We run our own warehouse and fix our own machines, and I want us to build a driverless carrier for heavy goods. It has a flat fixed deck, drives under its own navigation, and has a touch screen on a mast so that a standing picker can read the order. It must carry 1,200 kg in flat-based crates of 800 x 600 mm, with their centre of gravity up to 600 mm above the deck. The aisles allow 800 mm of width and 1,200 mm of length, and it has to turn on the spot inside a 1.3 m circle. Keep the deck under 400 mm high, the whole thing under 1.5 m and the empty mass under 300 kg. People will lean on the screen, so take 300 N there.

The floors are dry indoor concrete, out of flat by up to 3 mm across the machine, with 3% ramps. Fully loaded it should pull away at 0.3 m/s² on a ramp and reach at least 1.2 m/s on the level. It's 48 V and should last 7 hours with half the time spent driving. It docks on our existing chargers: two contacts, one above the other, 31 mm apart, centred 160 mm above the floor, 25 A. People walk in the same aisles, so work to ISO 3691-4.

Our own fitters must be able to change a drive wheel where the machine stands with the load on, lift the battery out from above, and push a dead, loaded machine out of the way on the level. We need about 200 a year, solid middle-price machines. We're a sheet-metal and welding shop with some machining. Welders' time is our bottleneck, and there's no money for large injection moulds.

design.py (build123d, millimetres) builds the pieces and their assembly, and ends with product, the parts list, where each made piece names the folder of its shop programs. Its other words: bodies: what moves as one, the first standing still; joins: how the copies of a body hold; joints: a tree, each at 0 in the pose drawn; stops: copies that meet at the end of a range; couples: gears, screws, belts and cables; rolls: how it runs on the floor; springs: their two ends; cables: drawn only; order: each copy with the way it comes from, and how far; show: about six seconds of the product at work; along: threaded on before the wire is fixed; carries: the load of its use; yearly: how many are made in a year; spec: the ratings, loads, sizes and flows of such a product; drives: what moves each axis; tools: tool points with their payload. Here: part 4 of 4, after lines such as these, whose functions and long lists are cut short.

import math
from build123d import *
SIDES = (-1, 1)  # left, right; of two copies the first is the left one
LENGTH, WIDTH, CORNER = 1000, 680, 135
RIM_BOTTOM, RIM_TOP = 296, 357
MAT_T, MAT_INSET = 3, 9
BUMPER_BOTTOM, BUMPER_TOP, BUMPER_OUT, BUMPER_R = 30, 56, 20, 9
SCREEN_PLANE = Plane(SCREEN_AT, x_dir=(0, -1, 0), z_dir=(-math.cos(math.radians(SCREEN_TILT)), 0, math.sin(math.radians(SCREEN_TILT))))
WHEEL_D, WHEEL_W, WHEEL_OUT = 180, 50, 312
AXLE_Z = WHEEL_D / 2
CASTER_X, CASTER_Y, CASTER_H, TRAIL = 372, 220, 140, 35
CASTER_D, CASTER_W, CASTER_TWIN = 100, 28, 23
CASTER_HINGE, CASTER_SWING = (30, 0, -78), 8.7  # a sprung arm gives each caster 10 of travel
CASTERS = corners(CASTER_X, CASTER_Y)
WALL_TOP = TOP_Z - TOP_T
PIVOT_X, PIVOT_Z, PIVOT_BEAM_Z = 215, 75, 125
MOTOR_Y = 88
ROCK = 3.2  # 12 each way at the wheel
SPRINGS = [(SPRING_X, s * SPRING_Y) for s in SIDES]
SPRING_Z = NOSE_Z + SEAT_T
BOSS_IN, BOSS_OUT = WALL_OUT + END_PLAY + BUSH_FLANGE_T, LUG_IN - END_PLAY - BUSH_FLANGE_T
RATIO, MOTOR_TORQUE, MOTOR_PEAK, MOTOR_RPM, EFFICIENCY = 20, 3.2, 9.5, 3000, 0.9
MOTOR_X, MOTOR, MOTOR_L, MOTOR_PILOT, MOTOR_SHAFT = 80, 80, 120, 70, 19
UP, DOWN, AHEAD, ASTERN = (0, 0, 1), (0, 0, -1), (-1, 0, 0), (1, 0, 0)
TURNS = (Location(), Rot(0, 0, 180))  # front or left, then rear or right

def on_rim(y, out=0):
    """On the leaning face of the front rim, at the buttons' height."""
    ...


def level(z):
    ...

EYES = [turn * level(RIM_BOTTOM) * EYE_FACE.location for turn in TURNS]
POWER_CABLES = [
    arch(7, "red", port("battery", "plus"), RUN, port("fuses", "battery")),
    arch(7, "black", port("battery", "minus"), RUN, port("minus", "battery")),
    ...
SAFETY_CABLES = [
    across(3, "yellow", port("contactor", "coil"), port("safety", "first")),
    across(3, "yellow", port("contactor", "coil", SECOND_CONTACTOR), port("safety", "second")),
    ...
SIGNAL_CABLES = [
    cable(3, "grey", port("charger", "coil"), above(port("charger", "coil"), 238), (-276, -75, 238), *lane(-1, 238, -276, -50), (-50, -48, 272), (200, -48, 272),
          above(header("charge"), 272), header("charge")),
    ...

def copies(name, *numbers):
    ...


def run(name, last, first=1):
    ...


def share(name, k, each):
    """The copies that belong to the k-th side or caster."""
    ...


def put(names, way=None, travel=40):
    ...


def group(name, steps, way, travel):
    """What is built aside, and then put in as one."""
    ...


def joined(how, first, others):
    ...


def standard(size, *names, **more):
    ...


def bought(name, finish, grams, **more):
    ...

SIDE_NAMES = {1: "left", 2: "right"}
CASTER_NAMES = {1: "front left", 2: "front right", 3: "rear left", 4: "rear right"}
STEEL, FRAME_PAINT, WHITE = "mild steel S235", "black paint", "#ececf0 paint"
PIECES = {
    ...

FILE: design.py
    "Cable lug": bought("angled ring lug M6 for 6 mm2", "copper", 6, material="copper"),
    **standard("ISO4762 M3x8", "Depth camera screw"),
    **standard("ISO4762 M3x12", "Sensor screw"),
    **standard("ISO4762 M4x8", "Floor screw", "Computer screw", "Precharge screw"),
    **standard("ISO4762 M4x12", "Driver screw", "Display screw"),
    **standard("ISO4762 M4x16", "Sensor bracket screw"),
    **standard("ISO4762 M6x12", "Keeper screw"),
    **standard("ISO4762 M6x20", "Motor screw"),
    **standard("ISO4762 M8x20", "Housing screw"),
    **standard("ISO4762 M8x30", "Mast screw"),
    **standard("ISO4762 M8x35", "Gearbox screw"),
    **standard("ISO4762 M10x20", "Caster screw", "Deck screw"),
    **standard("ISO7380 M3x8", "Board screw", "Camera screw", "Side sensor screw"),
    **standard("ISO7380 M4x6", "Rail screw"),
    **standard("ISO7380 M4x8", "Earthing screw", "Socket screw", "Bezel screw"),
    **standard("ISO7380 M4x10", "Tray screw"),
    **standard("ISO7380 M4x6", "Waist screw", finish=WHITE),
    **standard("ISO7380 M4x8", "Cover screw", "Back screw", finish=WHITE),
    **standard("ISO7380 M4x8", "Scanner plate screw", finish="blackened steel"),
    **standard("ISO7380 M5x8", "Bracket screw", finish="#d4d4d8 paint"),
    **standard("ISO7380 M5x10", "Panel screw"),
    **standard("ISO7380 M6x10", "Strap screw"),
    **standard("ISO7380 M6x12", "Carrier screw"),
    **standard("ISO10642 M3x8", "Scanner screw", "Rim screw"),
    **standard("ISO10642 M3x10", "Housing side screw", finish="#d4d4d8 paint"),
    **standard("ISO10642 M5x20", "Block screw", finish="blackened steel"),
    **standard("ISO10642 M6x16", "Hatch screw"),
    **standard("ISO10642 M6x25", "Bar screw", finish="blackened steel"),
    **standard("ISO10642 M8x20", "Wheel screw"),
    **standard("ROD M12x150", "Stop rod"),
    **standard("ISO4035 M12", "Rod nut"),
    **standard("ISO7040 M6", "Bar nut"),
    **standard("CLINCH M4", "Sensor bracket nut", "Bezel nut"),
    **standard("ISO7089 M6", "Bar washer"),
    **standard("STANDOFF M3x8", "Board standoff", "Camera standoff"),
}

BODIES, JOINTS, STOPS, COUPLES, DRIVES, COILS = {"frame": ["Base plate-1"]}, [], [], [], [], []
for k, side in SIDE_NAMES.items():
    s = SIDES[k - 1]
    BODIES[f"{side} rocker"] = [
        *[f"{name}-{k}" for name in ("Rocker arm", "Pivot boss", "Buffer seat", "Buffer shim", "Buffer", "Spring seat", "Gearbox case", "Motor stator", "Motor brake", "Motor encoder",
                                     "Axle housing", "Outer spacer", "Circlip", "Lip seal")],
        *[copy for name, each in (("Pivot bush", 2), ("Bearing outer ring", 2), ("Motor screw", 4), ("Gearbox screw", 4), ("Housing screw", 4)) for copy in share(name, k, each)]]
    BODIES[f"{side} wheel"] = [*[f"{name}-{k}" for name in ("Axle", "Wheel", "Tyre", "Inner spacer", "Lock nut", "Hub plug", "Gearbox output")],
                               *share("Bearing inner ring", k, 2), *share("Wheel screw", k, 6)]
    BODIES[f"{side} rotor"] = [f"Motor rotor-{k}", f"Gearbox input-{k}"]
    JOINTS += [
        {"name": f"{side} rocker", "type": "hinge", "on": "frame", "moves": f"{side} rocker", "at": [PIVOT_X, s * (BOSS_IN + BOSS_OUT) / 2, PIVOT_Z], "axis": [0, 1, 0],
         "range": [-ROCK, ROCK], "holds_by": "load"},  # its spring presses the wheel onto the floor, which sets it
        {"name": f"{side} wheel", "type": "hinge", "on": f"{side} rocker", "moves": f"{side} wheel", "at": [0, s * (WHEEL_OUT - WHEEL_W / 2), AXLE_Z], "axis": [0, -1, 0]},
        {"name": f"{side} rotor", "type": "hinge", "on": f"{side} rocker", "moves": f"{side} rotor", "at": [MOTOR_X + MOTOR_L / 2, s * MOTOR_Y, AXLE_Z], "axis": [1, 0, 0]},
    ]
    STOPS += [{"joint": f"{side} rocker", "at": ROCK, "between": [f"Rocker arm-{k}", "Top plate-1"]},
              {"joint": f"{side} rocker", "at": -ROCK, "between": [f"Spring seat-{k}", f"Stop nut-{k}"]}]
    COILS.append({"copy": f"Drive spring-{k}", "from": [f"{side} rocker", [*SPRINGS[k - 1], SPRING_Z]], "to": ["frame", [*SPRINGS[k - 1], WALL_TOP]]})
    COUPLES.append({"follows": f"{side} rotor", "drive": f"{side} wheel", "ratio": s * RATIO, "between": [f"Gearbox input-{k}", f"Gearbox output-{k}"], "unit": True})
    DRIVES.append({"joint": f"{side} wheel", "by": [f"Motor stator-{k}", f"Motor rotor-{k}"], "rated": int(MOTOR_TORQUE * RATIO * EFFICIENCY),
                   "peak": int(MOTOR_PEAK * RATIO * EFFICIENCY), "speed": MOTOR_RPM * 6 / RATIO, "brake": True})
for k, name in CASTER_NAMES.items():
    x, y = CASTERS[k - 1]
    BODIES[f"{name} fork"], BODIES[f"{name} arm"] = [f"Caster fork-{k}", f"Caster spring-{k}"], [f"Caster arm-{k}"]
    JOINTS += [
        {"name": f"{name} swivel", "type": "hinge", "on": "frame", "moves": f"{name} fork", "at": [x, y, CASTER_H - 15], "axis": [0, 0, 1]},
        {"name": f"{name} arm", "type": "hinge", "on": f"{name} fork", "moves": f"{name} arm", "at": list(Vector(x, y, CASTER_H) + Vector(CASTER_HINGE)), "axis": [0, 1, 0],
         "range": [0, CASTER_SWING], "holds_by": "load"},
    ]
    STOPS += [{"joint": f"{name} arm", "at": angle, "between": [f"Caster arm-{k}", f"Caster fork-{k}"]} for angle in (0, CASTER_SWING)]
    for twin, s in enumerate(SIDES, 1):
        BODIES[f"{name} roller {twin}"] = [share("Caster wheel", k, 2)[twin - 1]]
        JOINTS.append({"name": f"{name} roller {twin}", "type": "hinge", "on": f"{name} arm", "moves": f"{name} roller {twin}",
                       "at": [x - TRAIL, y + s * CASTER_TWIN, CASTER_D / 2], "axis": [0, -1, 0]})

POWER_UNITS = ["Fuse block-1", "Minus block-1", *run("Drive contactor", 2), "Converter 24 V-1", "Converter 12 V-1"]
SIGNAL_UNITS = ["Safety controller-1", "Radio-1"]
JOINS = [
    # MIG fillet welds, kept off the hatch's seat and off the faces that the bumper's carriers lie on; the mast is TIG-welded and ground flush.
    # A post's foot is welded on three sides: its outer face stays bare for the side cover and the waist wall.
    # The post caps and the plug welds of the spring posts are dressed flush.
    # The room between each rocker's two bushes, and each axle's splines, are packed with lithium EP grease at assembly.
    *joined("weld", "Base plate-1", run("Side wall", 2) + run("Cross wall", 3) + run("End wall", 2) + run("Pivot lug", 2) + run("Cover stop", 12)),
    *joined("weld", "Top plate-1", run("Side wall", 2) + run("End wall", 2) + run("Pivot lug", 2) + run("Pivot beam", 2) + run("Caster beam", 2) + run("Post", 6)
            + run("Spring post", 2) + run("Battery guide", 8)),
    *[weld for wall in run("Side wall", 2) for weld in joined("weld", wall, run("Cross wall", 3) + run("Caster beam", 2))],
    *joined("weld", "Cross wall-2", run("Arch flange", 4)),
    *[[f"Post-{k}", f"Post cap-{k}", "weld"] for k in range(1, 7)],
    *joined("weld", "Deck plate-1", ["Mast pad-1"] + run("Deck beam", 2) + run("Deck rib", 3) + run("Outrigger", 12) + run("Lifting pad", 4)),
    *[weld for beam_copy in run("Deck beam", 2) for weld in joined("weld", beam_copy, run("Deck rib", 3) + ["Hatch rib-1", "Mast pad-1", "Soffit-1"])],
    ["Deck rib-1", "Mast pad-1", "weld"],
    *joined("weld", "Mast column-1", ["Mast foot-1", *run("Neck cheek", 2)]),
    *[weld for cheek_copy in run("Neck cheek", 2) for weld in joined("weld", cheek_copy, ["Neck chin-1", "Neck seat-1", "Neck tie-1"])],
    *[join for k in SIDE_NAMES for join in (
        *joined("weld", f"Side wall-{k}", copies("Caster pad", k, k + 2) + copies("Arch flange", k, k + 2)),
        *joined("weld", f"Caster beam-{k}", share("Caster pad", k, 2)),
        *joined("weld", f"Pivot beam-{k}", [f"Side wall-{k}", f"Pivot lug-{k}"]),
        *joined("weld", f"Deck beam-{k}", share("Outrigger", k, 6) + copies("Lifting pad", k, k + 2)),
        *joined("weld", f"Rocker arm-{k}", [f"Pivot boss-{k}", f"Buffer seat-{k}", f"Spring seat-{k}"]),
        *joined("glue", f"End carrier-{k}", [f"End switch strip-{k}", f"End bumper-{k}"]),
        *joined("glue", f"Side carrier-{k}", [f"Side switch strip-{k}", f"Side bumper-{k}"]),
        [f"Deck beam-{k}", f"Beam grommet-{k}", "snap"],
        *joined("press", f"Pivot boss-{k}", share("Pivot bush", k, 2)),
        *joined("press", f"Axle-{k}", share("Bearing inner ring", k, 2) + [f"Hub plug-{k}"]),
        [f"Axle housing-{k}", f"Lip seal-{k}", "press"],
        [f"Tyre-{k}", f"Wheel-{k}", "overmould"])],
    *joined("press", "Tray-1", run("Board standoff", 6)),
    *joined("press", "Sensor bracket-1", run("Sensor bracket nut", 2)),
    *joined("press", "Soffit-1", run("Bezel nut", 2)),
    *joined("press", "Mast column-1", run("Camera standoff", 4)),
    *joined("snap", "Cross wall-3", run("Grommet", 2)),
    ["Tray-1", "Tray grommet-1", "snap"],
    ["Mast pad-1", "Mast grommet-1", "snap"],
    ["Neck seat-1", "Neck grommet-1", "snap"],
    *joined("snap", "Power rail-1", POWER_UNITS),
    *joined("snap", "Signal rail-1", SIGNAL_UNITS),
    ["Deck plate-1", "Mat underlay-1", "rests"],  # the mat is laid loose round the mast; it rolls up to uncover the hatch
    ["Mat underlay-1", "Mat-1", "glue"],
    ["Battery strap-1", "Battery pad-1", "glue"],
    *[[seat, f"Cable clip-{k}", "glue"] for k, seat in enumerate(["Post-1", "Post-2", "Mast bracket-2", "Mast bracket-3"], 1)],
    ["Mast column-1", "Camera panel-1", "glue"],
    ["Screen housing-1", "Antenna-1", "glue"],
]

LEFT, RIGHT = (0, -1, 0), (0, 1, 0)
OUTWARD = {1: LEFT, 2: RIGHT}
ENDWARD = {1: AHEAD, 2: ASTERN}
SCREEN_OUT, SCREEN_IN = tuple(SCREEN_PLANE.z_dir), tuple(-SCREEN_PLANE.z_dir)


def facing(place, way=1):
    """The way that a place's z points."""
    return tuple((place * level(way)).position - place.position)


def caster_steps(k):
    return [put([*[f"Caster {part}-{k}" for part in ("plate", "fork", "arm", "spring")], *share("Caster wheel", k, 2)], DOWN, 150), put(share("Caster screw", k, 4), DOWN, 130)]


def rocker_steps(k):
    out, inward = OUTWARD[k], OUTWARD[3 - k]
    inner, outer = ([f"Bearing inner ring-{n}", f"Bearing outer ring-{n}"] for n in (2 * k - 1, 2 * k))
    cartridge = [
        put(f"Axle housing-{k}"), put(f"Lip seal-{k}", out), put(outer, inward, 80), put(f"Outer spacer-{k}", inward, 70), put(f"Inner spacer-{k}", inward, 70),
        put(inner, inward, 50), put(f"Circlip-{k}", inward), put(f"Axle-{k}", out, 100), put(f"Lock nut-{k}", inward), put(f"Hub plug-{k}", out)]
    rocker = [
        put(f"Rocker arm-{k}"), put(f"Pivot boss-{k}", out), put([f"Buffer seat-{k}", f"Spring seat-{k}"], UP),
        put(f"Pivot bush-{2 * k - 1}", inward), put(f"Pivot bush-{2 * k}", out), put(f"Buffer shim-{k}", UP), put(f"Buffer-{k}", UP),
        *group(f"cartridge {k}", cartridge, out, 60), put(share("Housing screw", k, 4), out, 100),
        put([f"Gearbox {part}-{k}" for part in ("case", "output", "input")], inward, 60), put(share("Gearbox screw", k, 4), out, 110),
        put([f"Motor {part}-{k}" for part in ("stator", "rotor", "brake", "encoder")], ASTERN, 60), put(share("Motor screw", k, 4), ASTERN, 190)]
    return [
        put(f"Stop rod-{k}", DOWN, 170), put(f"Rod nut-{k}", DOWN, 150), put(f"Drive spring-{k}", DOWN, 170),
        *group(f"rocker {k}", rocker, DOWN, 200), put(f"Pivot pin-{k}", out, 180), put(f"Keeper plate-{k}", UP, 20), put(share("Keeper screw", k, 2), out), put(f"Stop nut-{k}", DOWN),
        *group(f"wheel {k}", [put(f"Wheel-{k}"), {"put": [f"Tyre-{k}"], "in_place": "poured"}], out, 80), put(share("Wheel screw", k, 6), out)]


def bumper_steps(part, k, way):
    return group(f"{part.lower()} bumper {k}", [put(f"{part} carrier-{k}"), put(f"{part} switch strip-{k}", way), put(f"{part} bumper-{k}", way)], way, 60)


def side_rim_steps(k):
    eye = EYES[k - 1]
    return group(f"side rim {k}", [put(f"Side rim-{k}"), put(f"Side sensor-{k}", facing(eye, -1)), put(share("Side sensor screw", k, 2), facing(eye))], OUTWARD[k], 50)


def end_rim_steps(k, rim, more, nuts):
    place = TURNS[k - 1] * on_rim(0)
    controls = [put([f"Stop switch-{k}", f"Stop button-{k}", *more], facing(place), 60), put(copies("Button nut", *nuts), facing(place, -1), 60)]
    return group(rim.lower(), [put(f"{rim}-1"), *controls], ENDWARD[k], 160)


FRAME_STEPS = [
    put("Base plate-1"), put(run("Side wall", 2), UP), put(run("Cross wall", 3), UP, 170), put(run("End wall", 2), UP), put(run("Pivot lug", 2), UP, 170), put(run("Pivot beam", 2), UP, 90),
    put(run("Arch flange", 4), UP, 60),
    put(run("Caster beam", 2), UP, 60), put(copies("Caster pad", 1, 3), LEFT, 150), put(copies("Caster pad", 2, 4), RIGHT, 150), put(run("Cover stop", 12), UP),
    *group("top", [put("Top plate-1"), put(run("Spring post", 2), DOWN), put(run("Battery guide", 8), UP)], UP, 50), put(run("Post", 6), UP), put(run("Post cap", 6), UP)]
DRIVER_STEPS = [
    *[{"put": [name], "path": [[0, 0, 29], [0, side * 480, 0]]} for name, side in (("Heat spreader-1", -1), ("Servo driver-1", -1), ("Servo driver-2", 1))], put(run("Driver screw", 8), UP, 170)]
TRAY_STEPS = [
    put("Tray-1"), put(run("Board standoff", 6), DOWN), put("Tray grommet-1", UP), put(["Power rail-1", "Signal rail-1"], UP), put(run("Rail screw", 5), UP),
    put(POWER_UNITS + SIGNAL_UNITS, UP), put(["Computer-1", "Precharge relay-1"], UP), put(run("Computer screw", 4) + run("Precharge screw", 2), UP, 60),
    put("Interface board-1", UP, 60), put(run("Board screw", 6), UP, 60)]
ELECTRIC_STEPS = [
    put(run("Grommet", 2), ASTERN, 20), put("Cable clip-1", RIGHT), put("Cable clip-2", LEFT), put("Earthing strap-1", DOWN), put("Earthing screw-1", DOWN),
    {"group": "sensors", "steps": [put("Sensor bracket-1"), put(run("Sensor bracket nut", 2), UP, 70), put("Floor camera-1", DOWN, 70), put("Inertial sensor-1", UP), put(run("Sensor screw", 2), UP)]},
    {"put": ["@sensors"], "path": [[0, 0, 20], [35, 0, 0], [0, 0, 180]]}, put(run("Sensor bracket screw", 2), DOWN),
    put(["Charge contactor-1", "Speaker-1", "Brake resistor-1"], UP, 170), put(run("Floor screw", 6), UP, 170),
    *group("tray", TRAY_STEPS, UP, 110), put(["Deck socket-1", "Deck plug-1"], UP), put(run("Tray screw", 4) + run("Socket screw", 2), UP, 90),
    put("Battery-1", UP, 260), *group("strap", [put("Battery strap-1"), put("Battery pad-1", DOWN, 80)], UP, 70), put(run("Strap screw", 2), UP, 60)]
CHARGE_STEPS = [
    put("Charging block-1"), put(run("Contact sleeve", 2), AHEAD), put(run("Charging bar", 2), AHEAD), put(run("Bar screw", 4), AHEAD),
    put(run("Cable lug", 2) + run("Bar washer", 2), ASTERN), put(run("Bar nut", 4), ASTERN)]
SERVICE_STEPS = [put("Service panel-1"), put(["Charging inlet-1", "Release button-1", "Main switch-1"], ASTERN, 60), put(run("Panel nut", 3), AHEAD, 60)]
SKIRT_STEPS = [
    put(run("Waist wall", 2), UP, 100), put(copies("Waist screw", 1, 2, 3, 10, 11, 12), LEFT), put(run("Waist screw", 9, 4), RIGHT),
    *[step for part, way in (("End", ENDWARD), ("Side", OUTWARD)) for k in (1, 2) for step in bumper_steps(part, k, way[k])],
    *[put(run("Carrier screw", last, first), way) for first, last, way in ((1, 8, LEFT), (9, 12, AHEAD), (13, 20, RIGHT), (21, 24, ASTERN))],
    *group("charging plate", CHARGE_STEPS, AHEAD, 50), put(run("Block screw", 2), AHEAD), *group("service panel", SERVICE_STEPS, ASTERN, 60), put(run("Panel screw", 2), ASTERN),
    put("Front cover-1", AHEAD, 170), put("Rear cover-1", ASTERN, 170), put("Side cover-1", LEFT, 170), put("Side cover-2", RIGHT, 170), put(run("Cover screw", 16), UP, 100),
    *[step for k in (1, 2) for step in group(f"scanner {k}", [put(f"Scanner plate-{k}"), put(f"Scanner-{k}", UP), put(share("Scanner screw", k, 2), DOWN)], UP, 100)],
    put(run("Scanner plate screw", 6), UP, 100)]
DECK_STEPS = [
    *group("deck", [put("Deck plate-1"), put(run("Deck beam", 2), DOWN), put(run("Deck rib", 3) + ["Hatch rib-1"], DOWN, 60), put("Mast pad-1", DOWN, 60),
                    put(run("Outrigger", 12) + run("Lifting pad", 4), DOWN, 60), put("Soffit-1", DOWN), put(run("Bezel nut", 2), DOWN),
                    *[put(f"Beam grommet-{k}", OUTWARD[k], 120) for k in (1, 2)]], UP, 60),
    put(run("Deck screw", 6), UP, 90),
    *group("depth camera", [put("Camera bezel-1"), put("Depth camera-1", UP), put(run("Depth camera screw", 2), ASTERN)], AHEAD, 60), put(run("Bezel screw", 2), UP, 70),
    *end_rim_steps(1, "Front rim", ["Power button-1"], (1, 2)), *end_rim_steps(2, "Rear rim", [], (3,)), *side_rim_steps(1), *side_rim_steps(2), put(run("Rim screw", 16), UP),
    put("Deck hatch-1", UP), put(run("Hatch screw", 2), UP), *group("mat", [put("Mat underlay-1"), put("Mat-1", UP)], UP, 40)]
SCREEN_STEPS = [
    put("Screen housing-1"), put("Antenna-1", SCREEN_OUT, 50), put("Display-1", SCREEN_OUT, 50), put(copies("Housing side screw", 1, 2), RIGHT), put(copies("Housing side screw", 3, 4), LEFT)]
COLUMN_STEPS = [
    put("Mast column-1"), put("Mast foot-1", ASTERN, 70), put(run("Neck cheek", 2), UP), put("Neck chin-1", AHEAD), put("Neck seat-1", UP, 130), put("Neck tie-1", ASTERN),
    put(run("Camera standoff", 4), AHEAD)]
MAST_STEPS = [
    *group("column", COLUMN_STEPS, UP, 40), put(run("Mast screw", 4), UP), put("Mast grommet-1", UP, 50),
    *group("screen", SCREEN_STEPS, SCREEN_OUT, 50), put(run("Display screw", 4), SCREEN_IN, 80), put("Neck grommet-1", SCREEN_IN, 60),
    put("Mast camera-1", ASTERN, 70), put(run("Camera screw", 4), ASTERN, 70), put("Camera panel-1", AHEAD), put(copies("Mast bracket", 1, 4), ASTERN, 70),
    *[step for k in (2, 3) for step in group(f"bracket {k}", [put(f"Mast bracket-{k}"), put(f"Cable clip-{k + 1}", AHEAD, 60)], ASTERN, 70)],
    put(run("Bracket screw", 16), LEFT), put(run("Bracket screw", 32, 17), RIGHT), put("Mast back-1", ASTERN), put(run("Back screw", 10), ASTERN)]

TRIP, SWING = 700, 120


def swivels(angle):
    """The casters of the two sides swing round opposite ways."""
    return {f"{name} swivel": round(math.copysign(angle, y)) for name, (_, y) in zip(CASTER_NAMES.values(), CASTERS)}


SHOW = [
    {"move": {"roll": -TRIP}, "seconds": 1.4},
    {"move": {"roll": SWING - TRIP, **swivels(180)}, "seconds": 0.6},
    {"move": {"roll": TRIP}, "seconds": 2.2},
    {"move": {"roll": TRIP - SWING, **swivels(0)}, "seconds": 0.6},
    {"move": {"roll": 0}, "seconds": 1.2},
]

PAYLOAD = 1200
product = {
    "name": "Warehouse mobile robot 1.2 t with screen mast",
    "yearly": 200,
    "pieces": PIECES,
    "bodies": BODIES,
    "joins": JOINS,
    "joints": JOINTS,
    "stops": STOPS,
    "springs": COILS,
    "couples": COUPLES,
    "drives": DRIVES,
    "tools": [{"on": "Mat-1", "at": [0, 0, RIM_TOP + MAT_T], "payload_kg": PAYLOAD}],
    "rolls": {"along": [-1, 0, 0], "wheels": [[f"{side} wheel", f"Tyre-{k}"] for k, side in SIDE_NAMES.items()]
              + [[f"{name} roller {twin}", share("Caster wheel", k, 2)[twin - 1]] for k, name in CASTER_NAMES.items() for twin in (1, 2)]},
    # Rails and what they feed; grey, yellow, green, blue, purple and orange cables have several cores, with supply and return.
    # 48 V, battery, 49 A at rated power and 150 A at the motors' peak: 80 A slow fuse and minus block (16 mm2). The main switch opens the battery's own contactor.
    #   Through both drive contactors to each servo driver (10 mm2, 25 A, 75 A peak). The first closes, the precharge relay bridges the second
    #   for 0.5 s through 10 ohm (5 A), then the second closes. Above 57 V the right driver's chopper feeds the brake resistor, for both drivers.
    #   Charging bars (6 mm2, 25 A): plus through the charge contactor and the 40 A fuse, minus to the minus block.
    #   Charging inlet (4 mm2, 25 A): through its own 30 A fuse straight to the battery, so that a hand-held charger revives a flat one.
    # 24 V 5 A, converter: safety controller and interface board.
    #   Safety controller: both scanners, both stop buttons (in series through the deck plug), the four switch strips as one loop, and the second
    #   output of each encoder, by which it limits the speed and picks the scanners' fields: the short docking field only under 0.1 m/s.
    #   Its outputs hold both drive contactors, the precharge relay and each driver's torque enable, and two monitored relays close both poles of the
    #   brake supply. In a stop the drivers brake first (category 1); at standstill, or if the speed doesn't fall, all of these drop.
    #   Interface board: both brakes (0.5 A each, clamped at 27 V so that they close fast), charge contactor, power button, inertial sensor;
    #   CAN to battery, computer and drivers, and with it the drivers' 24 V logic supply, which stays on in a stop.
    #   The release button lifts both brakes past relays and processor; the safety controller reads that back, and keeps the drives off.
    #   The power button's second contact passes over the board to the battery's wake input, so it works with everything off.
    # 12 V 8 A, converter: computer, and from it radio, floor camera, speaker, and through the deck plug display, mast camera, depth camera and both side sensors.
    # Each servo driver: its motor (orange, 4 x 2.5 mm2) and its encoder (green). There is no fan: some 75 W leave through the steel frame and deck.
    "cables": POWER_CABLES + SAFETY_CABLES + SIGNAL_CABLES,
    # Service: battery, tray, board, deck plug and the motors' plugs through the hatch; a driver through the rear wall's notch; a wheel with side cover and side bumper off;
    # a rocker, with its motor, drops out when its stop nut is off and its pin is drawn. With no power at all, both stop nuts are wound up and the robot rolls on its casters.
    "order": [*FRAME_STEPS, *DRIVER_STEPS, *rocker_steps(1), *rocker_steps(2), *[step for k in CASTER_NAMES for step in caster_steps(k)],
              *ELECTRIC_STEPS, *SKIRT_STEPS, *DECK_STEPS, *MAST_STEPS],
    "show": SHOW,
    "carries": [{"on": ["Mat-1"], "newtons": round(PAYLOAD * 9.81)}],
    # For dry indoor floors only: the wheel wells are open from below.
    "spec": {"grams": 250000, "size": [LENGTH + 2 * BUMPER_OUT, WIDTH + 2 * BUMPER_OUT, None], "volts": 48, "run_hours": 7},
}
